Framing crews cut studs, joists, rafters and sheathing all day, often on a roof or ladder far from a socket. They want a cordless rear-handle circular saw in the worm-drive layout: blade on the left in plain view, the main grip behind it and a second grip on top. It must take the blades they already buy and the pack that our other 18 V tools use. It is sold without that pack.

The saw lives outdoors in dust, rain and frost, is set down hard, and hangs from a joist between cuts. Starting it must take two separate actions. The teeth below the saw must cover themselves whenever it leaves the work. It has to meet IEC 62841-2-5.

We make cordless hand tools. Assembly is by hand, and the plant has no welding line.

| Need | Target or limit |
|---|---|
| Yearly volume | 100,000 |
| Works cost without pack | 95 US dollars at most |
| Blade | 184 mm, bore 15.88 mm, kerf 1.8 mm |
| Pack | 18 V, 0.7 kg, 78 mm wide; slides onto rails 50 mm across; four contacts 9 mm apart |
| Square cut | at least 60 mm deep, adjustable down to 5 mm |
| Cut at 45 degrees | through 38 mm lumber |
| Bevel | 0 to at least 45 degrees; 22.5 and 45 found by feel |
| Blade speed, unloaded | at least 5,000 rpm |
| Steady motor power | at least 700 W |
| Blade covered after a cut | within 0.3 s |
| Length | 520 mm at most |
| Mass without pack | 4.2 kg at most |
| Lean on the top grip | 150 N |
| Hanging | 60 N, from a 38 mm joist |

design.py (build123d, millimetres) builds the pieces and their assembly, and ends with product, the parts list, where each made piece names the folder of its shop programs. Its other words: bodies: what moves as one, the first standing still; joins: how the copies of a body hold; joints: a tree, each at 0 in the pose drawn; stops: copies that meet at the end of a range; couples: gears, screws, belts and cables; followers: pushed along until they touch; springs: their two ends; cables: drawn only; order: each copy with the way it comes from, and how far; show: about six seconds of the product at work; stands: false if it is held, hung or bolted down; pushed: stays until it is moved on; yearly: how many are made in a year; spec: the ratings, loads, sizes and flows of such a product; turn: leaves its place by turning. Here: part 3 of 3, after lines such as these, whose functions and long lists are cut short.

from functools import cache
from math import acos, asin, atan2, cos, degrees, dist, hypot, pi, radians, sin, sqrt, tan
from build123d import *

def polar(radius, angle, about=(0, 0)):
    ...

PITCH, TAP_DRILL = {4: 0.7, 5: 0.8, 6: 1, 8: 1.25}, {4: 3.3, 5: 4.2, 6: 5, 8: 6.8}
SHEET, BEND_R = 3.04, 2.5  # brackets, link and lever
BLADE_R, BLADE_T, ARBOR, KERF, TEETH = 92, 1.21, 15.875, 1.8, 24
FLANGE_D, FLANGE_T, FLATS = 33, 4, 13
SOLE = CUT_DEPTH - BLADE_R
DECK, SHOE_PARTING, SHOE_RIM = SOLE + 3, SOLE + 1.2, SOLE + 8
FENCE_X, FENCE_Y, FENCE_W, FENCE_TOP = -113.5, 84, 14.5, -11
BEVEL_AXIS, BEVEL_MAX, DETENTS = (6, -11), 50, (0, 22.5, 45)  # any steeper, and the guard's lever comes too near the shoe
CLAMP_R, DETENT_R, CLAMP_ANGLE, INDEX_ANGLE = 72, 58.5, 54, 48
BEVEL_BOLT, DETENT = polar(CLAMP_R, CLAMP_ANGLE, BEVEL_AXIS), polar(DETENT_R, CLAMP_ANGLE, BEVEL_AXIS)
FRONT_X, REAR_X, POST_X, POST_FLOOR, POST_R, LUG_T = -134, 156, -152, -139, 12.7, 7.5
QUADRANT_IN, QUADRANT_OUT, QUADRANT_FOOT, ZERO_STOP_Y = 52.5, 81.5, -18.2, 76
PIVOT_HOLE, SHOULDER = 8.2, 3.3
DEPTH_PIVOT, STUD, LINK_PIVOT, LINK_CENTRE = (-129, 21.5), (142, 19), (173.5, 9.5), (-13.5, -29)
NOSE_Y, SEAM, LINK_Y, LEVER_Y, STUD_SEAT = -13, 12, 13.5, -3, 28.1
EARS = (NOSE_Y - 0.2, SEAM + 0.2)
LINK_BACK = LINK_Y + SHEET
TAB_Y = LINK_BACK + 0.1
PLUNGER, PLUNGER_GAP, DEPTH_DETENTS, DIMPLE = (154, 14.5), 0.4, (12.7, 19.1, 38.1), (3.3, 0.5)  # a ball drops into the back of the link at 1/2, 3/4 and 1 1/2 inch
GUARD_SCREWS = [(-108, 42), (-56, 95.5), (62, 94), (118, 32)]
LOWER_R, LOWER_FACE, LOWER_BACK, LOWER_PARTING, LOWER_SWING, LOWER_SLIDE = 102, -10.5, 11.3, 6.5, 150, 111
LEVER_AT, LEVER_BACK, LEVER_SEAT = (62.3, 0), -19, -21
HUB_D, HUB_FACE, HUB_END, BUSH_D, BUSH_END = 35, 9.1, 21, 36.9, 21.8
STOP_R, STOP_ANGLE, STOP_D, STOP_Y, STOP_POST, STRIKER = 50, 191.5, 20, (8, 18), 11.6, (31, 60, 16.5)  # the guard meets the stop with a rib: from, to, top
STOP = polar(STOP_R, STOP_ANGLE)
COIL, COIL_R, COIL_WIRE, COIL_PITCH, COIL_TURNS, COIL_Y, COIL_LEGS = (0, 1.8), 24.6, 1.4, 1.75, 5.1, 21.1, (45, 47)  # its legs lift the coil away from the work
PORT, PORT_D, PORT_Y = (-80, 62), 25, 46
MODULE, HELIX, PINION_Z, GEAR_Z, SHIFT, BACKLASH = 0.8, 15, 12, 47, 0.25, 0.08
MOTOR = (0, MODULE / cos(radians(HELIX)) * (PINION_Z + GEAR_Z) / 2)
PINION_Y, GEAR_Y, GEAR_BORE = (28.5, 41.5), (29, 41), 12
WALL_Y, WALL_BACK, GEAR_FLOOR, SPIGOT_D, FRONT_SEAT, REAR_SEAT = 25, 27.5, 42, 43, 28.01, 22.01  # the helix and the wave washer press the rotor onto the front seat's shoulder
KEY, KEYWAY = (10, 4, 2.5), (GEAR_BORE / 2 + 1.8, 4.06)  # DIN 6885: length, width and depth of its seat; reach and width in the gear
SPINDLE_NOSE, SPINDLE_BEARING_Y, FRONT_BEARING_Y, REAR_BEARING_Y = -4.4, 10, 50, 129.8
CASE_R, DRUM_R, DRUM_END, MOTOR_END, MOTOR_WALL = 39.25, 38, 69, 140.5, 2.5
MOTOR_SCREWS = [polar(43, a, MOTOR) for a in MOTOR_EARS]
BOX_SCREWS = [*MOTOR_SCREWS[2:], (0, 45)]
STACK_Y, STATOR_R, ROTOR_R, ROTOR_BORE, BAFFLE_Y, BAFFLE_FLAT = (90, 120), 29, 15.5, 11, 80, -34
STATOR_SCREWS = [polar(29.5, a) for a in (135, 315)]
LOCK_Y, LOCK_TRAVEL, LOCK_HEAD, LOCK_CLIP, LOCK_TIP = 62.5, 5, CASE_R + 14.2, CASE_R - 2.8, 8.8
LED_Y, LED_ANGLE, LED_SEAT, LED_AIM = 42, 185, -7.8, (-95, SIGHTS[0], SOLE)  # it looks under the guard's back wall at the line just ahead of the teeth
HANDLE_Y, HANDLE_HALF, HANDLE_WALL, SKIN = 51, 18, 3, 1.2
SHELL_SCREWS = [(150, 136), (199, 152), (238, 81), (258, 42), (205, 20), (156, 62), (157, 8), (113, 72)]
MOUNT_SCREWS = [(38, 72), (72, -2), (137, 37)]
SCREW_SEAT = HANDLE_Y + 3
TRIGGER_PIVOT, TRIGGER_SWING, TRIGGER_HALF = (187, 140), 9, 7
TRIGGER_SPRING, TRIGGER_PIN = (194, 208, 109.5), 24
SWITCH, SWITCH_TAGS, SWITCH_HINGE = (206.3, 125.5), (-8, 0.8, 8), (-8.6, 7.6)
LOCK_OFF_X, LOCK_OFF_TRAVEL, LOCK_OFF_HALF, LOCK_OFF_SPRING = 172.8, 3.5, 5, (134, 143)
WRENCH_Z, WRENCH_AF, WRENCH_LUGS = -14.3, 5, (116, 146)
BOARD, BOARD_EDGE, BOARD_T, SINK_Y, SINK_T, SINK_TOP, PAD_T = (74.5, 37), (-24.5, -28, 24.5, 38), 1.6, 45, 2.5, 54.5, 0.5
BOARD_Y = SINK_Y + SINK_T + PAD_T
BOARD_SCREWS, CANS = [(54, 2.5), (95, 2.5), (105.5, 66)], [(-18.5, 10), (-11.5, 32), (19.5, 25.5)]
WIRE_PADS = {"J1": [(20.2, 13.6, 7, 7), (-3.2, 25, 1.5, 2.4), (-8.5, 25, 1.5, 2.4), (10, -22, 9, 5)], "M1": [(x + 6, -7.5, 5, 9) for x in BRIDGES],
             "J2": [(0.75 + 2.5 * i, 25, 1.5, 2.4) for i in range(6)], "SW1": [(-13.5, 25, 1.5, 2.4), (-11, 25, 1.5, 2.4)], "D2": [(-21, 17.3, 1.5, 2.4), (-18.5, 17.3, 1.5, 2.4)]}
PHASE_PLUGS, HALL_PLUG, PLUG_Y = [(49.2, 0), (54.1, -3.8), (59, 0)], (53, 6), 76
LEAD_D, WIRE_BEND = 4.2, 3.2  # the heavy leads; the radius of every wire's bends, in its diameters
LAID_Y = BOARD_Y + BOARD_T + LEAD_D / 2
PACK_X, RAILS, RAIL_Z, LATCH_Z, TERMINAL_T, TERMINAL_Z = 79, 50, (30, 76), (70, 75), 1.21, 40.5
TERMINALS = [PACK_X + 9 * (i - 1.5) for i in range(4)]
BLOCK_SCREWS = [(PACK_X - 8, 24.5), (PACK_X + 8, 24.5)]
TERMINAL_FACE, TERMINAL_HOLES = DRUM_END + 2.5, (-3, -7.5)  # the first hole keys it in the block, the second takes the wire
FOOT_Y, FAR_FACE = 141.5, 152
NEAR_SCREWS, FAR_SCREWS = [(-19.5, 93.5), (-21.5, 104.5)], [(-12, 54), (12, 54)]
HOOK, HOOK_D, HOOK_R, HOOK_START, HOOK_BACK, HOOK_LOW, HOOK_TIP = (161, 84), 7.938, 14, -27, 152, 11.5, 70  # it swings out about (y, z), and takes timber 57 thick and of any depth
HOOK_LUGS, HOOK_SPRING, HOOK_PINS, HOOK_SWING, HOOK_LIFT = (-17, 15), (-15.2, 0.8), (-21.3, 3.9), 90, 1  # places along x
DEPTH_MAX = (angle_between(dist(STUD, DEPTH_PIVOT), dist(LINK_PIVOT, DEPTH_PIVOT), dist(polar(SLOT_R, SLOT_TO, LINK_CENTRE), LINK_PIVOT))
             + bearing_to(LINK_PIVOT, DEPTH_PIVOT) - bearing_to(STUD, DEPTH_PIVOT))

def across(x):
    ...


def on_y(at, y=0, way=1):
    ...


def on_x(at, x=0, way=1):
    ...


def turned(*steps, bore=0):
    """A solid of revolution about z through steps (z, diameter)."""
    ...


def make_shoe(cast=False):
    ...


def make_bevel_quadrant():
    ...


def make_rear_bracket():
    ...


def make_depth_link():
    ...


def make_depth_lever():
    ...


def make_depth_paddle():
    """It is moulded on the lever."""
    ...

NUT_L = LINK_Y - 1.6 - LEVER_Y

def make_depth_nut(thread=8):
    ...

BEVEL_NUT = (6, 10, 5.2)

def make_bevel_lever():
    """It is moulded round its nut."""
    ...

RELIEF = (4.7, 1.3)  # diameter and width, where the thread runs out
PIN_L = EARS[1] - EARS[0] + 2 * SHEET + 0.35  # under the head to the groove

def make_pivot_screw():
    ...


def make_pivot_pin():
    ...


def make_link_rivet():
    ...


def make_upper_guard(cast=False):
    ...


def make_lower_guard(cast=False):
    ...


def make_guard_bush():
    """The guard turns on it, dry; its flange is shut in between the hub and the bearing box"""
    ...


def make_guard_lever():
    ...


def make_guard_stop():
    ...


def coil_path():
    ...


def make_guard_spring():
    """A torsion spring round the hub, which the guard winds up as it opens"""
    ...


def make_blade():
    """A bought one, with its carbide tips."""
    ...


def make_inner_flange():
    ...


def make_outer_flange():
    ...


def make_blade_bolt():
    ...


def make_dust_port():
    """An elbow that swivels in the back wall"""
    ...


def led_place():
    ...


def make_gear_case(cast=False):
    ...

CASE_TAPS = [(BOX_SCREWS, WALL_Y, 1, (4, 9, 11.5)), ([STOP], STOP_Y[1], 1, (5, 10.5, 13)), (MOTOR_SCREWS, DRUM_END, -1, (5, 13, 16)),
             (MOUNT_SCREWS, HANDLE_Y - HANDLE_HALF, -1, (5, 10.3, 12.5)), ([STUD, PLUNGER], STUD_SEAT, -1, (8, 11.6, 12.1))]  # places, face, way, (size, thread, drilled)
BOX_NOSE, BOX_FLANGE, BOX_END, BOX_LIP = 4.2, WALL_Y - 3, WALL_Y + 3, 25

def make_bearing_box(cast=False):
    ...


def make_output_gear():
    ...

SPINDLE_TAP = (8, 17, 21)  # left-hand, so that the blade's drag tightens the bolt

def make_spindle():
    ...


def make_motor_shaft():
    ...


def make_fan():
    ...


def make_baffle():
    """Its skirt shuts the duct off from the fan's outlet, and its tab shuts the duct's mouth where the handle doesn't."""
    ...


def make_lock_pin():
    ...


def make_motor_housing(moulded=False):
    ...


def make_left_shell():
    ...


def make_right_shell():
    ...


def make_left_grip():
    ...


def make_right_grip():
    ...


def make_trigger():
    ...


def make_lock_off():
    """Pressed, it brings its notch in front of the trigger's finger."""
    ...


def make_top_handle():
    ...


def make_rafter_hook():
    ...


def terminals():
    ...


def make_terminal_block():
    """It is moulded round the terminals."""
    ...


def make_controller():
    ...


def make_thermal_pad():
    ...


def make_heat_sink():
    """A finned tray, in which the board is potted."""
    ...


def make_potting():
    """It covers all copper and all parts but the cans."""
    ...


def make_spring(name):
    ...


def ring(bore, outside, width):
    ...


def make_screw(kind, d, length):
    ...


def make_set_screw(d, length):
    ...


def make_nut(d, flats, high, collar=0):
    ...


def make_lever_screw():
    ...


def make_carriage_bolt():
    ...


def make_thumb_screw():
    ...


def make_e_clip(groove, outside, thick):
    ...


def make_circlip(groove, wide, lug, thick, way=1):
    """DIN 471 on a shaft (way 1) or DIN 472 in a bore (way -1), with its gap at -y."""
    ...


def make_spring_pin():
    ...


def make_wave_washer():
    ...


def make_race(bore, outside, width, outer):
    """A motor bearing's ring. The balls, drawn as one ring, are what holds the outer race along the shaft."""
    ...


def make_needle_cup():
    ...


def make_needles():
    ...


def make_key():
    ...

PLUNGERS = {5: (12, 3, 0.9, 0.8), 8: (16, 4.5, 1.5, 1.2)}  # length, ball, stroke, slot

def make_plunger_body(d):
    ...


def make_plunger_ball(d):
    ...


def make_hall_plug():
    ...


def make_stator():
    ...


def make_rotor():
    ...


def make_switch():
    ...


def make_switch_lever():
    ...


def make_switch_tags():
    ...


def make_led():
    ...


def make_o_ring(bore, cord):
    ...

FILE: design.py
def make_wrench():
    with BuildPart() as wrench:
        with BuildLine() as path:
            FilletPolyline((108, 0, 0), (165, 0, 0), (187, 0, 11.9), (187, 24, 11.9), radius=7)
        with BuildSketch(across(108)):
            RegularPolygon(WRENCH_AF / 2, 6, major_radius=False)
        sweep(path=path.line)
    return wrench.part


# Places

FLOOR = Pos(0, 0, LOWER_R)
MESH = -90 - 180 / GEAR_Z - 0.4  # turns a gap of the gear under the pinion's tooth
SPINDLE_AT, MOTOR_AT, BLADE_AT = FLOOR * on_y((0, 0)) * Rot(0, 0, MESH), FLOOR * on_y(MOTOR), FLOOR * on_y((0, 0), 0, -1)
LOCK_AT, PORT_AT = FLOOR * on_x((LOCK_Y, MOTOR[1]), 0, -1), FLOOR * on_y(PORT)

BEVEL_NUT_AT = FLOOR * on_x(BEVEL_BOLT, POST_FLOOR - 1.6, -1) * Rot(0, 0, 180)
SWITCH_AT = FLOOR * on_y(SWITCH, HANDLE_Y - 3.2) * Rot(0, 0, 90)
PIN_Y, LEVER_FACE = EARS[0] - SHEET - 0.05, LEVER_Y - SHEET


def at_y(places, y, way, piece):
    return [FLOOR * on_y(at, y, way) * piece for at in places]


if __name__ == "__main__":
    assembly = Compound(children=[
        FLOOR * make_shoe(),  # Shoe
        FLOOR * make_bevel_quadrant(),  # Bevel quadrant
        FLOOR * make_rear_bracket(),  # Rear bracket
        *[FLOOR * on_x(BEVEL_AXIS, x) * make_pivot_screw() for x in (FRONT_X, REAR_X)],  # Pivot screw
        FLOOR * on_x(BEVEL_BOLT, FRONT_X + SHEET) * Rot(0, 0, CLAMP_ANGLE) * make_carriage_bolt(),  # Bevel bolt
        FLOOR * on_x(BEVEL_BOLT, POST_FLOOR, -1) * ring(6.4, 12, 1.6),  # Bevel washer
        BEVEL_NUT_AT * make_nut(*BEVEL_NUT),  # Bevel nut
        BEVEL_NUT_AT * make_bevel_lever(),  # Bevel lever
        FLOOR * on_x(DETENT, FRONT_X - 0.1) * make_plunger_body(5),  # Detent body
        FLOOR * on_x(DETENT, FRONT_X - 0.1) * make_plunger_ball(5),  # Detent ball
        FLOOR * Pos(FRONT_X + SHEET / 2, ZERO_STOP_Y, QUADRANT_FOOT - 6) * Rot(180, 0, 0) * make_set_screw(5, 6),  # Zero stop
        FLOOR * Pos(FENCE_X, FENCE_Y, FENCE_TOP + 6.5) * make_thumb_screw(),  # Fence screw
        FLOOR * Pos(FENCE_X, FENCE_Y, FENCE_TOP) * make_nut(5, 8, 4.7),  # Fence nut
        FLOOR * on_y(DEPTH_PIVOT, PIN_Y, -1) * make_pivot_pin(),  # Pivot pin
        FLOOR * on_y(DEPTH_PIVOT, PIN_Y + PIN_L + 0.02) * Rot(0, 0, 90) * make_e_clip(7, 14, 0.9),  # Pivot clip
        FLOOR * on_y((0, 0), LINK_BACK, -1) * make_depth_link(),  # Depth link
        FLOOR * on_y(PLUNGER, LINK_BACK + PLUNGER_GAP, -1) * make_plunger_body(8),  # Depth plunger
        FLOOR * on_y(PLUNGER, LINK_BACK + PLUNGERS[8][2], -1) * make_plunger_ball(8),  # Depth ball
        FLOOR * on_y(LINK_PIVOT, TAB_Y - SHOULDER, -1) * make_link_rivet(),  # Link rivet
        FLOOR * on_y(STUD, STUD_SEAT) * make_screw("button", 8, 25),  # Depth stud
        FLOOR * on_y(STUD, LINK_Y, -1) * ring(8.4, 16, 1.6),  # Depth washer
        FLOOR * on_y(STUD, LEVER_Y + NUT_L, -1) * make_depth_nut(),  # Depth nut
        FLOOR * on_y(STUD, LEVER_Y, -1) * make_depth_lever(),  # Depth lever
        FLOOR * Pos(STUD[0], LEVER_Y - SHEET / 2, STUD[1]) * make_depth_paddle(),  # Depth paddle

        FLOOR * on_y(STUD, LEVER_FACE, -1) * ring(10.5, 20, 2),  # Lever washer
        FLOOR * on_y(STUD, LEVER_FACE - 2, -1) * make_lever_screw(),  # Lever screw
        FLOOR * make_gear_case(),  # Gear case
        FLOOR * make_upper_guard(),  # Upper guard
        *at_y(GUARD_SCREWS, WALL_BACK, 1, make_screw("pan", 4, 25)),  # Guard screw
        FLOOR * make_lower_guard(),  # Lower guard
        FLOOR * on_y((0, 0)) * make_guard_bush(),  # Guard bush

        FLOOR * make_guard_lever(),  # Guard lever
        FLOOR * on_y(LEVER_AT, LEVER_SEAT - 2.2, -1) * make_screw("button", 5, 10),  # Guard lever screw
        BLADE_AT * Pos(0, 0, -COIL_Y) * make_guard_spring(),  # Guard spring
        FLOOR * on_y((0, 0), HUB_FACE - 1.65) * make_circlip(33, 3.9, 5.6, 1.5),  # Guard circlip
        FLOOR * on_y(STOP) * make_guard_stop(),  # Guard stop
        FLOOR * on_y(STOP, STOP_Y[0]) * ring(5.3, 10, STOP_Y[1] - STOP_Y[0]),  # Stop sleeve
        FLOOR * on_y(STOP, STOP_Y[0], -1) * ring(5.3, 15, 1),  # Stop washer
        FLOOR * on_y(STOP, STOP_Y[0] - 1, -1) * make_screw("pan", 5, 20),  # Stop screw
        PORT_AT * make_dust_port(),  # Dust port
        PORT_AT * Pos(0, 0, WALL_BACK + 0.8) * make_o_ring(PORT_D, 2),  # Port ring
        PORT_AT * Pos(0, 0, WALL_Y - 1.25) * make_circlip(23.9, 3, 4.4, 1.2),  # Port circlip
        BLADE_AT * make_blade(),  # Blade
        SPINDLE_AT * make_inner_flange(),  # Inner flange
        SPINDLE_AT * Pos(0, 0, -BLADE_T) * Rot(180, 0, 0) * make_outer_flange(),  # Outer flange
        BLADE_AT * Pos(0, 0, BLADE_T + FLANGE_T) * make_blade_bolt(),  # Blade bolt
        FLOOR * on_y((0, 0)) * make_bearing_box(),  # Bearing box
        *at_y(BOX_SCREWS, BOX_FLANGE, -1, make_screw("pan", 4, 10)),  # Box screw
        SPINDLE_AT * make_spindle(),  # Spindle
        SPINDLE_AT * make_output_gear(),  # Output gear
        SPINDLE_AT * Pos(GEAR_BORE / 2 - KEY[2], 0, sum(GEAR_Y) / 2 + 0.4) * Rot(0, 90, 0) * make_key(),  # Gear key
        SPINDLE_AT * Pos(0, 0, SPINDLE_BEARING_Y) * ring(17, 21.2, 7),  # Spindle bearing inner
        SPINDLE_AT * Pos(0, 0, SPINDLE_BEARING_Y) * ring(21.7, 30, 7),  # Spindle bearing outer
        SPINDLE_AT * Pos(0, 0, SPINDLE_BEARING_Y + 7.05) * make_circlip(31.4, 3, 4.8, 1.2, -1),  # Bearing circlip
        SPINDLE_AT * Pos(0, 0, GEAR_FLOOR + 4.3) * make_needle_cup(),  # Needle cup
        SPINDLE_AT * Pos(0, 0, GEAR_FLOOR + 4.3) * make_needles(),  # Needles
        MOTOR_AT * make_motor_shaft(),  # Motor shaft
        MOTOR_AT * Pos(0, 0, FRONT_BEARING_Y) * make_race(12, 28, 8, False),  # Front bearing inner
        MOTOR_AT * Pos(0, 0, FRONT_BEARING_Y) * make_race(12, 28, 8, True),  # Front bearing outer
        MOTOR_AT * Pos(0, 0, REAR_BEARING_Y) * make_race(8, 22, 7, False),  # Rear bearing inner
        MOTOR_AT * Pos(0, 0, REAR_BEARING_Y) * make_race(8, 22, 7, True),  # Rear bearing outer
        MOTOR_AT * Pos(0, 0, REAR_BEARING_Y + 7) * make_wave_washer(),  # Bearing spring
        MOTOR_AT * make_fan(),  # Fan
        MOTOR_AT * make_rotor(),  # Rotor
        MOTOR_AT * make_stator(),  # Stator
        MOTOR_AT * Pos(0, 0, STACK_Y[1] + 7) * ring(24, 50, 1.6),  # Hall sensors
        MOTOR_AT * make_baffle(),  # Baffle
        *at_y([(x, MOTOR[1] + z) for x, z in STATOR_SCREWS], STACK_Y[0] - 2, -1, make_screw("tapping", 3.5, 45)),  # Stator screw
        FLOOR * make_motor_housing(),  # Motor housing
        *at_y(MOTOR_SCREWS, DRUM_END + 5, 1, make_screw("pan", 5, 16)),  # Motor screw
        *at_y(PHASE_PLUGS, PLUG_Y, 1, ring(4.2, 6, 24)),  # Phase plug
        FLOOR * on_y(HALL_PLUG, PLUG_Y) * make_hall_plug(),  # Hall plug
        LOCK_AT * make_lock_pin(),  # Lock pin
        LOCK_AT * Pos(0, 0, CASE_R + 0.15) * make_spring("lock"),  # Lock spring
        LOCK_AT * Pos(0, 0, LOCK_CLIP - 0.72) * Rot(0, 0, 180) * make_e_clip(4, 9, 0.7),  # Lock clip
        FLOOR * led_place() * Pos(0, 0, LED_SEAT - 1) * make_led(),  # Work light
        FLOOR * on_x((HANDLE_Y, MOTOR[1]), CASE_R - 5) * ring(2.5, 4.2, 6.5),  # Wire sleeve
        FLOOR * make_left_shell(),  # Left shell
        FLOOR * make_right_shell(),  # Right shell
        FLOOR * make_left_grip(),  # Left grip
        FLOOR * make_right_grip(),  # Right grip
        *at_y(SHELL_SCREWS, SCREW_SEAT, 1, make_screw("tapping", 4.2, 16)),  # Shell screw
        *at_y(MOUNT_SCREWS, SCREW_SEAT, 1, make_screw("pan", 5, 30)),  # Mount screw
        FLOOR * on_y(TRIGGER_PIVOT, HANDLE_Y - TRIGGER_PIN / 2) * turned((0, 3.2), (0.4, 4), (TRIGGER_PIN - 0.4, 4), (TRIGGER_PIN, 3.2)),  # Trigger pin
        FLOOR * make_trigger(),  # Trigger
        FLOOR * on_x((HANDLE_Y, TRIGGER_SPRING[2]), TRIGGER_SPRING[0]) * make_spring("trigger"),  # Trigger spring
        FLOOR * Pos(LOCK_OFF_X, HANDLE_Y) * make_lock_off(),  # Lock-off
        FLOOR * Pos(LOCK_OFF_X, HANDLE_Y, LOCK_OFF_SPRING[0]) * make_spring("lock_off"),  # Lock-off spring
        SWITCH_AT * make_switch(),  # Switch
        SWITCH_AT * make_switch_lever(),  # Switch lever
        SWITCH_AT * make_switch_tags(),  # Switch tags
        FLOOR * make_heat_sink(),  # Heat sink
        FLOOR * on_y(BOARD, SINK_Y + SINK_T) * make_thermal_pad(),  # Thermal pad
        FLOOR * on_y(BOARD, BOARD_Y) * make_controller(),  # Controller
        FLOOR * make_potting(),  # Potting
        *at_y(BOARD_SCREWS, SINK_Y + SINK_T, 1, make_screw("tapping", 2.9, 9.5)),  # Board screw
        FLOOR * make_terminal_block(),  # Terminal block
        *[FLOOR * terminal for terminal in terminals()],  # Terminal
        *at_y(BLOCK_SCREWS, TERMINAL_FACE, 1, make_screw("tapping", 2.9, 9.5)),  # Block screw
        FLOOR * Pos(0, HANDLE_Y, WRENCH_Z) * make_wrench(),  # Wrench
        FLOOR * on_x((HANDLE_Y, WRENCH_Z), WRENCH_LUGS[1]) * make_o_ring(WRENCH_AF, 1.5),  # Wrench ring
        FLOOR * make_top_handle(),  # Top handle
        *at_y(NEAR_SCREWS, WALL_Y, -1, make_screw("tapping", 4.2, 13)) + at_y(FAR_SCREWS, FOOT_Y + 2.6, 1, make_screw("tapping", 4.2, 13)),  # Handle screw
        FLOOR * make_rafter_hook(),  # Rafter hook
        FLOOR * on_x(HOOK, HOOK_SPRING[0]) * make_spring("hook"),  # Hook spring
        FLOOR * on_x(HOOK, HOOK_SPRING[1]) * ring(8.4, 16, 1.6),  # Hook washer
        *[FLOOR * Pos(x, *HOOK) * make_spring_pin() for x in HOOK_PINS],  # Hook pin
    ])


# The product

COUNTS = {"Pivot screw": 2, "Guard screw": 4, "Box screw": 3, "Stator screw": 2, "Motor screw": 4, "Shell screw": 8, "Mount screw": 3, "Board screw": 3, "Terminal": 4, "Block screw": 2, "Handle screw": 4,
          "Phase plug": 3, "Hook pin": 2}
X, Y, Z, NX, NY, NZ = [1, 0, 0], [0, 1, 0], [0, 0, 1], [-1, 0, 0], [0, -1, 0], [0, 0, -1]
GREY, RED, BLACK, ZINC = "#9a9c9e paint", "#d2202f plastic", "#2e2f31 plastic", "zinc steel"
CAST, NYLON, GEAR_STEEL, PLATE, WIRE = "aluminium A380", "PA6-GF30", "case-hardening steel 16MnCr5", "structural steel S355", "cold-heading steel C10C"


def copies(names):
    return [f"{name}-{i + 1}" for name in names.split(", ") for i in range(COUNTS.get(name, 1))]


def point(at, y):
    return [at[0], y, at[1] + LOWER_R]


def put(names, way=None, travel=60, **words):
    return {"put": [names] if names[0] == "@" or names[-1].isdigit() else copies(names), **({"from": way, "travel": travel} if way else {}), **words}


def group(name, *steps):
    return {"group": name, "steps": list(steps)}


def made(names, material, finish, **words):
    return {name: {"folder": name.lower().replace(" ", "_").replace("-", "_"), "material": material, "finish": finish, **words} for name in names.split(", ")}


def bought(names, what, **words):
    return {name: {"bought": what, **words} for name in names.split(", ")}


def thread(d, pitch, start, end, male=True):
    return {"male": male, "d": d, "pitch": pitch, "from": start, "to": end}


def hinge(name, on, moves, at, axis, limits=None, **words):
    return {"name": name, "type": "hinge", "on": on, "moves": moves, "at": at, "axis": axis, **({"range": limits} if limits else {}), **words}


def slide(name, on, moves, at, axis, travel, **words):
    return hinge(name, on, moves, at, axis, [0, travel], type="slide", **words)


def wire(d, colour, *path):
    """It runs straight from corner to corner, and round each in an arc."""
    corners, radius = [Vector(p) for p in path], WIRE_BEND * d
    ways = [(b - a).normalized() for a, b in zip(corners, corners[1:])]
    stations = [(corners[0], ways[0])]
    for corner, a, b in zip(corners[1:], ways, ways[1:]):
        half = radians(a.get_angle(b)) / 2
        stations += [(corner - a * radius * tan(half), a), (corner + (b - a).normalized() * radius * (1 / cos(half) - 1), (a + b).normalized()), (corner + b * radius * tan(half), b)]
    return {"d": d, "finish": f"{colour} rubber", "through": [["head", point((p.X, p.Z), p.Y), list(way)] for p, way in [*stations, (corners[-1], ways[-1])]]}


def pad(name, n, y=BOARD_Y + BOARD_T, along=0):
    """A place over a pad of the controller."""
    x, z, *_ = WIRE_PADS[name][n]
    return BOARD[0] + x, y, BOARD[1] + z + along


def riser(name, n, y=56.8):
    """The start of a thin wire, which stands up out of the potting."""
    return pad(name, n), pad(name, n, y)


def to_terminal(n):
    return TERMINALS[n], DRUM_END - 8.5, TERMINAL_Z


def round_motor(radius, angle, y):
    x, z = polar(radius, angle, MOTOR)
    return x, y, z


def to_stator(n, straight, rise, turn, throat, angle, y):
    """Along its pad, through the shell's window and its plug, and through the duct's throat to the back of the stator."""
    x, z = PHASE_PLUGS[n]
    return pad("M1", n, LAID_Y, 3.5), pad("M1", n, LAID_Y, -straight), (x, rise, z), (x, turn, z), throat, round_motor(24, angle, y)


def to_sensors(n):
    """The six run side by side: over the heavy leads in the handle, ahead of them through the throat, and up the stator's side."""
    x, z, turn, angle, end = HALL_PLUG[0] + 1.5 * (n - 2.5), HALL_PLUG[1], 101 + 1.2 * n, 18 - 2.4 * n, STACK_Y[1] + 7.8
    return (*riser("J2", n, 62.5), (57 + n, 62.5, 52 - 1.2 * n), (x, 62.5, z), (x, turn, z), (34.5, turn, z),
            *[round_motor(r, angle, y) for r, y in ((31.7, turn), (31.7, end), (25, end))])


def to_switch(y, tag):
    route = [(113, 64.5), (128, 61), (148, 45), (175, 27), (205, 26), (235, 26.5), (246, 45), (237, 69), (224, 92), (217.5, 116)]
    x, z = SWITCH[0] + 8.5, SWITCH[1] - tag
    return *[(u, y + 9, v) for u, v in ((72, 67), (92, 71), (103, 67))], *[(u, y, v) for u, v in route], (x, y, z - 2), (x, HANDLE_Y - 1.6, z)


def to_lamp(way):
    y = HANDLE_Y + 0.6 * way
    route = [(46.5, y + 5.5, 53), (45.6, y, 44), (45.6, y, MOTOR[1]), (26, y, MOTOR[1])] + [round_motor(26, a, y) for a in (30, 70, 110, 140)]
    return *route, *[tuple((led_place() * Pos(1.27 * way, 0, LED_SEAT - z)).position) for z in (8, 4.6)]


# Pack, motor, Hall sensors, trigger switch and work light are wired to the controller; the heavy leads are soldered lying on their pads; the motor's leads part at plugs in the duct
CABLES = [wire(LEAD_D, "red", pad("J1", 0, LAID_Y), (73, 55.5, 49), to_terminal(0)), wire(LEAD_D, "black", pad("J1", 3, LAID_Y), (102, 55, 17), to_terminal(3)),
          *[wire(1, "white", *riser("J1", n, y), (TERMINALS[n], 59, 50), to_terminal(n)) for n, y in ((1, 60.5), (2, 58))],
          *[wire(LEAD_D, "blue", *to_stator(n, *way)) for n, way in enumerate([(4.5, 59.5, 110.5, (38.5, 115.5, 6.5), -37, 125), (2.5, 60, 118, (37.5, 123, 6), -17, 122.5), (4.5, 61.5, 123, (35.5, 128, 6.5), -2.5, 125)])],
          *[wire(1, "white", *to_sensors(n)) for n in range(6)],
          *[wire(1.2, "red", *riser("SW1", n), *to_switch(47 + 1.3 * n, SWITCH_TAGS[n])) for n in (0, 1)],
          *[wire(1, colour, *riser("D2", n, 56.5 + way), *to_lamp(way)) for n, colour, way in ((0, "black", -1), (1, "red", 1))]]
MICROSWITCH = "subminiature microswitch with lever, 20 x 10, 5 A, solder"
RACE = {"material": "bearing steel 100Cr6", "finish": "bright steel"}
CLIP = {"material": "spring steel", "finish": "blackened steel", "flexible": True}
PIECES = (
    made("Shoe, Upper guard, Lower guard, Gear case", CAST, GREY) | made("Bearing box, Heat sink", CAST, "aluminium")
    | made("Left shell, Right shell, Motor housing", NYLON, RED) | made("Left grip, Right grip", "TPE", "#3b3c3e rubber")
    | made("Top handle, Trigger, Lock-off, Guard lever, Bevel lever, Depth paddle, Dust port, Fan, Baffle, Terminal block", NYLON, BLACK)
    | made("Bevel quadrant, Rear bracket, Depth link, Rafter hook", PLATE, ZINC) | made("Depth lever", PLATE, "blackened steel") | made("Guard bush", "acetal (POM)", "black plastic")
    | made("Terminal", "brass C260", "tin") | made("Thermal pad", "silicone", "grey rubber") | made("Guard stop", "rubber NBR", "black rubber")
    | made("Spindle, Motor shaft, Output gear", GEAR_STEEL, "bright steel") | made("Inner flange, Outer flange, Depth nut", "sintered steel", ZINC)
    | made("Pivot pin", WIRE, "blackened steel") | made("Link rivet", WIRE, ZINC, set=True) | made("Pivot screw, Lock pin", "bolt steel 23MnB4", ZINC) | made("Blade bolt", "bolt steel 23MnB4", "blackened steel")
    | made("Guard spring", "spring steel", ZINC, flexible=True) | made("Trigger spring, Lock-off spring, Lock spring, Hook spring", "spring steel", "bright steel")
    | made("Controller", "FR4", "green") | bought("Potting", "two-part silicone potting compound, poured", material="silicone", finish="black rubber", grams=20)
    | bought("Blade", "framing saw blade 184 x 1.8, bore 15.88, 24 carbide teeth ATB, 8000 rpm", material="hardened steel", finish="bright steel")
    | bought("Phase plug", "insulated bullet connector pair 4 mm, 60 A", material="brass", finish="black plastic", grams=3) | bought("Hall plug", "wire-to-wire connector pair, 6 poles, pitch 1.5", material="nylon", finish="white plastic")
    | bought("Stator", "brushless stator 58 x 30, 18 V 800 W, 6 coils", material="electrical steel and copper", finish="steel", grams=430)
    | bought("Hall sensors", "ring of 3 Hall latches with a 10k winding thermistor, for a 58 mm stator, 5 V 15 mA", material="FR4", finish="green", grams=4)
    | bought("Rotor", "4-pole magnet rotor 31 x 30, bore 11, with sensor magnet, 23500 rpm", material="electrical steel and NdFeB", finish="steel", grams=160)
    | bought("Spindle bearing inner, Spindle bearing outer", "sealed ball bearing 6903 2RS, 17 x 30 x 7", **RACE) | bought("Front bearing inner, Front bearing outer", "ball bearing 6001 2RZ, non-contact seals, 12 x 28 x 8, 30000 rpm", **RACE)
    | bought("Rear bearing inner, Rear bearing outer", "ball bearing 608 2RZ, non-contact seals, 8 x 22 x 7, 38000 rpm", **RACE)
    | bought("Bearing spring", "wave spring washer for bearing 608, 21.6 x 17.8 x 0.3, 30 N", **CLIP)
    | bought("Needle cup, Needles", "drawn cup needle bearing HK0808, 8 x 12 x 8", **RACE)
    | bought("Bearing circlip", "bore circlip DIN 472 30 x 1.2, groove 31.4 x 1.3", **CLIP) | bought("Guard circlip", "shaft circlip DIN 471 35 x 1.5, groove 33 x 1.6", **CLIP)
    | bought("Port circlip", "shaft circlip DIN 471 25 x 1.2, groove 23.9 x 1.3", **CLIP) | bought("Pivot clip", "DIN6799 7") | bought("Lock clip", "DIN6799 4") | bought("Port ring", "ORING 25x2")
    | bought("Gear key", "parallel key DIN6885 A 4 x 4 x 10, steel C45", material="steel C45", finish="bright steel")
    | bought("Bevel bolt", "carriage bolt M6 x 20, DIN 603, class 8.8, black", material="steel", finish="blackened steel", threads=[thread(6, 1, [0, 0, -20], [0, 0, -5])])
    | bought("Detent body", "ball plunger M5 x 12, slot, steel, 6 to 12 N", material="mild steel", finish="blackened steel", threads=[thread(5, 0.8, [0, 0, -12], [0, 0, 0])])
    | bought("Detent ball", "ball plunger M5 x 12, slot, steel, 6 to 12 N", material="hardened steel", finish="bright steel")
    | bought("Depth plunger", "ball plunger M8 x 16, slot, steel, 15 to 30 N", material="mild steel", finish="blackened steel", threads=[thread(8, 1.25, [0, 0, -16], [0, 0, 0])])
    | bought("Depth ball", "ball plunger M8 x 16, slot, steel, 15 to 30 N", material="hardened steel", finish="bright steel")
    | bought("Fence screw", "thumb screw M5 x 14, knurled head 12 x 10", material="mild steel", finish="blackened steel", threads=[thread(5, 0.8, [0, 0, -14], [0, 0, 0])])
    | bought("Switch", MICROSWITCH, material="pbt", finish="black plastic") | bought("Switch lever", MICROSWITCH, material="stainless steel 301", finish="stainless steel")
    | bought("Switch tags", MICROSWITCH, material="brass", finish="silver") | bought("Work light", "LED 5", finish="clear")
    | bought("Wrench", "cranked hexagon key 5, 85 x 26", material="tool steel", finish="blackened steel") | bought("Wrench ring", "ORING 5x1.5") | bought("Trigger pin", "ISO2338 4x24")
    | bought("Wire sleeve", "silicone sleeve 2.5 x 4.2, 6.5 long", material="silicone", finish="black rubber")
    | bought("Zero stop", "ISO4026 M5x6") | bought("Depth stud", "ISO7380 M8x25") | bought("Bevel nut", "ISO4032 M6") | bought("Fence nut", "ISO4032 M5", finish="blackened steel")

    | bought("Hook pin", "slotted spring pin ISO 8752 3 x 16, heavy duty, 6.32 kN", **CLIP)
    | bought("Bevel washer", "ISO7089 M6") | bought("Depth washer, Hook washer", "ISO7089 M8") | bought("Lever washer", "ISO7089 M10", finish="blackened steel") | bought("Stop washer", "large washer ISO 7093 M5, 5.3 x 15 x 1", material="steel", finish=ZINC)
    | bought("Stop sleeve", "aluminium round spacer M5 x 10, plain, outside 10", material="aluminium", finish="aluminium")
    | bought("Lever screw", "hexagon head screw M8 x 10 with hexagon socket 5, class 8.8, black", material="steel", finish="blackened steel", threads=[thread(8, 1.25, [0, 0, -10], [0, 0, 0])])
    | bought("Guard lever screw", "ISO7380 M5x10", finish="blackened steel")
    | bought("Guard screw", "ISO7045 M4x25") | bought("Stop screw", "ISO7045 M5x20") | bought("Box screw", "ISO7045 M4x10") | bought("Motor screw", "ISO7045 M5x16") | bought("Mount screw", "ISO7045 M5x30")
    | bought("Shell screw", "TAPPING 4.2x16") | bought("Handle screw", "TAPPING 4.2x13") | bought("Stator screw", "TAPPING 3.5x45") | bought("Board screw, Block screw", "TAPPING 2.9x9.5"))

PIECES["Pivot screw"]["threads"] = [thread(6, 1, [0, 0, -8], [0, 0, -RELIEF[1]])]
PIECES["Shoe"]["threads"] = [thread(6, 1, [x, *BEVEL_AXIS], [x - LUG_T, *BEVEL_AXIS], False) for x in (FRONT_X, REAR_X)] + [
    thread(5, 0.8, [FENCE_X, FENCE_Y, FENCE_TOP], [FENCE_X, FENCE_Y, DECK + 6], False), thread(5, 0.8, [FRONT_X, *DETENT], [FRONT_X - 12, *DETENT], False),
    thread(5, 0.8, [FRONT_X + SHEET / 2, ZERO_STOP_Y, SOLE], [FRONT_X + SHEET / 2, ZERO_STOP_Y, QUADRANT_FOOT - 1], False)]
PIECES["Gear case"]["threads"] = [thread(d, PITCH[d], [x, y, z], [x, y + way * deep, z], False) for places, y, way, (d, deep, _) in CASE_TAPS for x, z in places]
PIECES["Depth nut"]["threads"] = [thread(8, 1.25, [0, 0, 0], [0, 0, NUT_L + SHEET - 0.2], False)]
# The bolt is rolled and the spindle tapped left-handed; a listed thread has no hand
PIECES["Blade bolt"]["threads"] = [thread(8, 1.25, [0, 0, -14], [0, 0, -1.25])]
PIECES["Spindle"]["threads"] = [thread(8, 1.25, [0, 0, SPINDLE_NOSE], [0, 0, SPINDLE_NOSE + SPINDLE_TAP[1]], False)]

# The washers of the two clamps lie loose once these are undone; the fence screw and the zero stop can be turned in the shoe; the rear bracket has no clamp, and follows the quadrant through the head
BODIES = {name: copies(names) for name, names in {
    "shoe": "Shoe, Pivot screw, Bevel washer, Detent body, Zero stop, Fence screw, Fence nut", "bolt": "Bevel bolt", "bevel lever": "Bevel lever, Bevel nut", "detent": "Detent ball", "depth detent": "Depth ball",
    "brackets": "Bevel quadrant, Pivot pin, Pivot clip, Rear bracket, Link rivet", "link": "Depth link", "depth lever": "Depth washer, Depth nut, Depth lever, Depth paddle, Lever washer, Lever screw",
    "lower guard": "Lower guard, Guard bush, Guard lever, Guard lever screw", "port": "Dust port, Port circlip", "hook": "Rafter hook, Hook washer, Hook pin",
    "spindle": "Spindle, Output gear, Gear key, Spindle bearing inner, Inner flange, Outer flange, Blade, Blade bolt", "needles": "Needles",
    "rotor": "Motor shaft, Fan, Rotor, Front bearing inner, Rear bearing inner", "lock": "Lock pin, Lock clip", "trigger": "Trigger", "lock-off": "Lock-off", "switch lever": "Switch lever", "wrench": "Wrench"}.items()}
PLUGS = dict(zip(copies("Phase plug, Hall plug"), [*PHASE_PLUGS, HALL_PLUG]))
BODIES |= {plug: [plug] for plug in PLUGS}
BODIES["head"] = [copy for copy in copies(", ".join(PIECES)) if copy not in sum(BODIES.values(), [])]
KEY_WAY, BLADE_WAY = ([u, 0, v] for u, v in (polar(1, -MESH), polar(260, LOWER_SLIDE)))
LED_WAY = list(led_place().z_axis.direction * -8)
LOOSE = {"bevel clamp": 60, "depth clamp": 50}

product = {
    "name": "Cordless rear-handle circular saw", "yearly": 100000, "pieces": PIECES, "bodies": BODIES, "stands": False,
    "joins": [[f"{a}-1", f"{b}-1", how] for a, b, how in [
        ("Left grip", "Left shell", "overmould"), ("Right grip", "Right shell", "overmould"), ("Link rivet", "Rear bracket", "stake"), ("Bevel lever", "Bevel nut", "overmould"), ("Depth paddle", "Depth lever", "overmould"),
        ("Output gear", "Spindle", "press"), ("Spindle bearing inner", "Spindle", "press"), ("Needle cup", "Gear case", "press"), ("Fan", "Motor shaft", "press"), ("Rotor", "Motor shaft", "press"),
        ("Front bearing inner", "Motor shaft", "press"), ("Rear bearing inner", "Motor shaft", "press"), ("Guard bush", "Lower guard", "press"), ("Work light", "Gear case", "glue"),
        ("Hall sensors", "Stator", "glue"), ("Wire sleeve", "Gear case", "press"), ("Guard stop", "Stop sleeve", "press"), ("Potting", "Heat sink", "glue"), ("Potting", "Controller", "glue")]]
    + [[pin, "Rafter hook-1", "press"] for pin in copies("Hook pin")]
    + [["Terminal block-1", blade, "overmould"] for blade in copies("Terminal")]
    + [[copy, f"{seat}-1", "glue"] for seat, names in {  # thread lock of medium strength, which a key undoes
        "Shoe": "Pivot screw, Detent body, Zero stop", "Gear case": "Depth stud, Depth plunger, Box screw, Stop screw, Motor screw, Mount screw", "Upper guard": "Guard screw", "Depth nut": "Lever screw",
        "Lower guard": "Guard lever screw"}.items() for copy in copies(names)],
    "joints": [
        # Both clamps are nuts, which can be unscrewed beyond these ranges; the bolt is loose in its hole by as much as its nut is undone
        slide("bolt float", "shoe", "bolt", point((POST_FLOOR, BEVEL_BOLT[1]), BEVEL_BOLT[0]), X, 1, after={"bevel clamp": 360}),
        hinge("bevel clamp", "bolt", "bevel lever", point((POST_FLOOR, BEVEL_BOLT[1]), BEVEL_BOLT[0]), NX, [0, 360], type="screw", pitch=1),
        slide("detent", "shoe", "detent", point((FRONT_X, DETENT[1]), DETENT[0]), NX, 0.9),
        hinge("bevel", "shoe", "brackets", point((FRONT_X, BEVEL_AXIS[1]), BEVEL_AXIS[0]), X, [0, BEVEL_MAX], after={"bevel clamp": LOOSE["bevel clamp"]}, holds_by=["Bevel quadrant-1", "Shoe-1"]),
        hinge("depth", "brackets", "head", point(DEPTH_PIVOT, 0), NY, [0, DEPTH_MAX], after={"depth clamp": LOOSE["depth clamp"]}, holds_by=["Depth link-1", "Gear case-1"]),
        hinge("link", "brackets", "link", point(LINK_PIVOT, LINK_Y), Y, [-1, 23.2]),
        hinge("depth detent", "head", "depth detent", point(PLUNGER, LINK_BACK), Y, [PLUNGER_GAP - PLUNGERS[8][2], PLUNGER_GAP], type="slide"),
        hinge("depth clamp", "head", "depth lever", point(STUD, LINK_Y), NY, [0, LOOSE["depth clamp"]], type="screw", pitch=1.25),
        hinge("guard", "head", "lower guard", point((0, 0), HUB_FACE), NY, [0, LOWER_SWING]),
        hinge("motor", "head", "rotor", point(MOTOR, FRONT_BEARING_Y), NY),
        hinge("blade", "head", "spindle", point((0, 0), SPINDLE_BEARING_Y), Y),
        hinge("needles", "head", "needles", point((0, 0), GEAR_FLOOR), Y),  # the spindle rolls them round at two fifths of its speed; they are not coupled to it
        slide("spindle lock", "head", "lock", point((-CASE_R, MOTOR[1]), LOCK_Y), X, LOCK_TRAVEL),  # it goes in only where the shaft's cross hole faces it, twice a turn
        slide("lock-off", "head", "lock-off", point((LOCK_OFF_X, 150), HANDLE_Y), NZ, LOCK_OFF_TRAVEL),
        hinge("trigger", "head", "trigger", point(TRIGGER_PIVOT, HANDLE_Y), NY, [0, TRIGGER_SWING], after={"lock-off": LOCK_OFF_TRAVEL}),
        hinge("switch", "head", "switch lever", point((SWITCH[0] - SWITCH_HINGE[1], SWITCH[1] - SWITCH_HINGE[0]), HANDLE_Y), NY, [0, 10.5]),
        slide("wrench", "head", "wrench", point((WRENCH_LUGS[1], WRENCH_Z), HANDLE_Y), X, 45, loose=True, holds_by=["Wrench ring-1", "Wrench-1"]),
        hinge("port", "head", "port", point(PORT, WALL_Y), Y, holds_by=["Port ring-1", "Dust port-1"]),
        hinge("hook", "head", "hook", point((HOOK_PINS[0], HOOK[1]), HOOK[0]), X, {"slide": [-HOOK_LIFT, 0], "turn": [0, HOOK_SWING]}, type="turn-slide", holds_by=["Hook pin-1", "Top handle-1"]),
        *[hinge(plug, "head", plug, point(at, PLUG_Y), Y, slack=True) for plug, at in PLUGS.items()]],  # the plugs hang on their wires
    "stops": [{"joint": joint, "at": at, "between": copies(pair)} for joint, at, pair in [
        ("bevel", 0, "Bevel quadrant, Zero stop"), ("bevel", BEVEL_MAX, "Bevel quadrant, Bevel bolt"), ("depth", 0, "Depth stud, Depth link"), ("depth", DEPTH_MAX, "Depth stud, Depth link"),
        ("guard", 0, "Lower guard, Guard stop"), ("guard", LOWER_SWING, "Lower guard, Guard stop"), ("trigger", TRIGGER_SWING, "Trigger, Left shell")]]
    + [{"joint": "hook.turn", "at": at, "between": ["Hook pin-1", "Top handle-1"]} for at in (0, HOOK_SWING)],
    "couples": [{"follows": "blade", "drive": "motor", "ratio": PINION_Z / GEAR_Z, "between": copies("Output gear, Motor shaft")}],
    "followers": [{"joint": "link", "between": copies("Depth link, Depth stud"), "pushed": True}, {"joint": "detent", "between": copies("Detent ball, Bevel quadrant"), "toward": -1},
                  {"joint": "depth detent", "between": copies("Depth ball, Depth link"), "toward": -1}, {"joint": "switch", "between": copies("Switch lever, Trigger"), "toward": -1},
                  {"joint": "hook.slide", "between": ["Hook pin-1", "Top handle-1"], "toward": 1}],
    "springs": [{"copy": f"{name}-1", "from": ["head", fixed], "to": [body, moving]} for name, fixed, body, moving in [
        ("Trigger spring", point(TRIGGER_SPRING[1:], HANDLE_Y), "trigger", point(TRIGGER_SPRING[::2], HANDLE_Y)),
        ("Lock-off spring", point((LOCK_OFF_X, LOCK_OFF_SPRING[0]), HANDLE_Y), "lock-off", point((LOCK_OFF_X, LOCK_OFF_SPRING[1]), HANDLE_Y)),
        ("Lock spring", point((-CASE_R - 0.15, MOTOR[1]), LOCK_Y), "lock", point((-LOCK_HEAD, MOTOR[1]), LOCK_Y)),
        ("Hook spring", point((HOOK_SPRING[0], HOOK[1]), HOOK[0]), "hook", point((HOOK_SPRING[1], HOOK[1]), HOOK[0])),
        ("Guard spring", point(tuple(coil_path() @ 0), COIL_Y - (coil_path() @ 0).Z), "lower guard", point(tuple(coil_path() @ 1), COIL_Y - (coil_path() @ 1).Z))]],
    "cables": CABLES,
    "spec": {"volts": 18, "watts": 800, "size": [463, None, None], "loads": [{"on": "Rafter hook-1", "newtons": 60, "way": X, "at": point((HOOK_BACK, (HOOK[1] + HOOK_LOW) / 2), HOOK[0])}, {"on": "Top handle-1", "newtons": 150, "way": NZ}, {"joint": "blade", "newton_metres": 4}],
             "work": [{"drive": "trigger", "by": "finger", "out": "switch", "travel": 8.5, "newtons": 8}]},
    # The wires are laid in before the shells are closed, the motor is plugged in and its duct then slid over the plugs, and the gears are greased; these are no steps here
    "order": [
        put("Gear case"), put("Depth stud", Y), put("Depth plunger, Depth ball", Y), put("Wire sleeve", X, 20), put("Needle cup, Needles", NY), put("Work light", path=[LED_WAY, [0, 40, 0]]),
        group("spindle", put("Bearing box"), put("Spindle bearing inner, Spindle bearing outer", Y), put("Bearing circlip", Y), put("Spindle", Y), put("Gear key", KEY_WAY, 30), put("Output gear", Y)),
        put("@spindle", NY), put("Box screw", NY),
        group("right shell", put("Right shell"), put("Right grip", Y)),
        group("terminals", put("Terminal"), put("Terminal block", NY)),
        group("controller", put("Heat sink"), put("Thermal pad", Y), put("Controller", Y), put("Potting", in_place="poured")),
        group("handle", put("Left shell"), put("Left grip", NY), put("@controller", Y), put("Board screw", Y), put("Switch, Switch lever, Switch tags", Y),
              put("Trigger pin", Y), put("Wrench ring", Y), group("trigger", put("Trigger"), put("Trigger spring", X)), put("@trigger", Y), group("lock-off", put("Lock-off"), put("Lock-off spring", NZ)), put("@lock-off", Y),
              put("@right shell", Y), put("Shell screw", Y), put("@terminals", Y), put("Block screw", Y), put("Wrench", X, 200)),
        put("@handle", Y), put("Mount screw", Y),
        group("rotor", put("Motor shaft"), put("Front bearing inner, Front bearing outer", NY), put("Fan", Y, 90), put("Rotor", Y), put("Rear bearing inner, Rear bearing outer", Y)),
        put("@rotor", Y, lead=2 * pi * MOTOR[1] * PINION_Z / (PINION_Z + GEAR_Z) / tan(radians(HELIX)), at=point(MOTOR, 0)),
        put("Lock spring", NX), put("Lock pin", NX), put("Lock clip", Y, 20),
        group("stator", put("Stator"), put("Hall sensors", Y)), group("motor", put("Motor housing"), put("Bearing spring", NY, 80), put("@stator", NY, 80), put("Baffle", NY), put("Stator screw", NY, 80)),
        *[put(plug, Y) for plug in PLUGS], put("@motor", Y, 90), put("Motor screw", Y, 90),
        group("port", put("Dust port"), put("Port ring", NY)), put("@port", Y), put("Port circlip", NY),
        group("top handle", put("Top handle"), put("Hook spring", Y), put("Hook washer", Y), put("Rafter hook", X), put("Hook pin", Z, 30)), put("@top handle", Y, 150),
        {"put": copies("Handle screw")[:2], "from": NY, "travel": 30}, {"put": copies("Handle screw")[2:], "from": Y, "travel": 30},
        group("lower guard", put("Lower guard"), put("Guard bush", Y)), put("Guard spring", NY), put("@lower guard", NY), put("Guard circlip", NY), put("Stop sleeve", NY), put("Guard stop", NY), put("Stop washer", NY), put("Stop screw", NY), put("Inner flange", NY),
        put("Blade", path=[[0, SPINDLE_NOSE - 0.5, 0], BLADE_WAY]), put("Outer flange", NY), put("Blade bolt", NY),
        put("Upper guard", NY), put("Guard screw", Y, 160), put("Guard lever", NY), put("Guard lever screw", NY),
        group("bevel lever", put("Bevel nut"), put("Bevel lever", NX)), group("fence screw", put("Fence screw"), put("Fence nut", NZ)),
        group("shoe", put("Shoe"), put("Zero stop", NZ), put("@fence screw", Z), put("Detent body, Detent ball", X, 20), put("Bevel quadrant", path=[[2, 0, 0], [0, 0, 110]]), put("Pivot screw-1", path=[[12, 0, 0], [0, 0, 90]]),
              put("Bevel bolt", X, 30), put("Bevel washer", NX), put("@bevel lever", NX)),
        group("link", put("Rear bracket"), put("Depth link", NY), put("Link rivet", NY)), put("@link", NY, 80), put("Depth washer", NY), put("Depth nut", NY),
        put("@shoe", NZ, 200), put("Pivot pin", NY), put("Pivot clip", Z), put("Pivot screw-2", X),
        group("depth lever", put("Depth lever"), put("Depth paddle", Z)), put("@depth lever", NY), put("Lever washer", NY), put("Lever screw", NY)],
    "show": [{"move": LOOSE, "seconds": 0.4}, {"move": {"depth": 18}, "seconds": 0.7}, {"move": {"depth": 0}, "seconds": 0.6}, {"move": {"bevel": 45}, "seconds": 0.7}, {"move": {"bevel": 0}, "seconds": 0.6},
             {"move": {"bevel clamp": 0, "depth clamp": 0, "lock-off": LOCK_OFF_TRAVEL}, "seconds": 0.4}, {"move": {"trigger": TRIGGER_SWING}, "light": True, "seconds": 0.3},
             {"move": {"motor": 2880, "guard": LOWER_SWING}, "seconds": 1.3, "steady": True}, {"move": {"motor": 5760, "guard": 0}, "seconds": 1.3, "steady": True}],
}
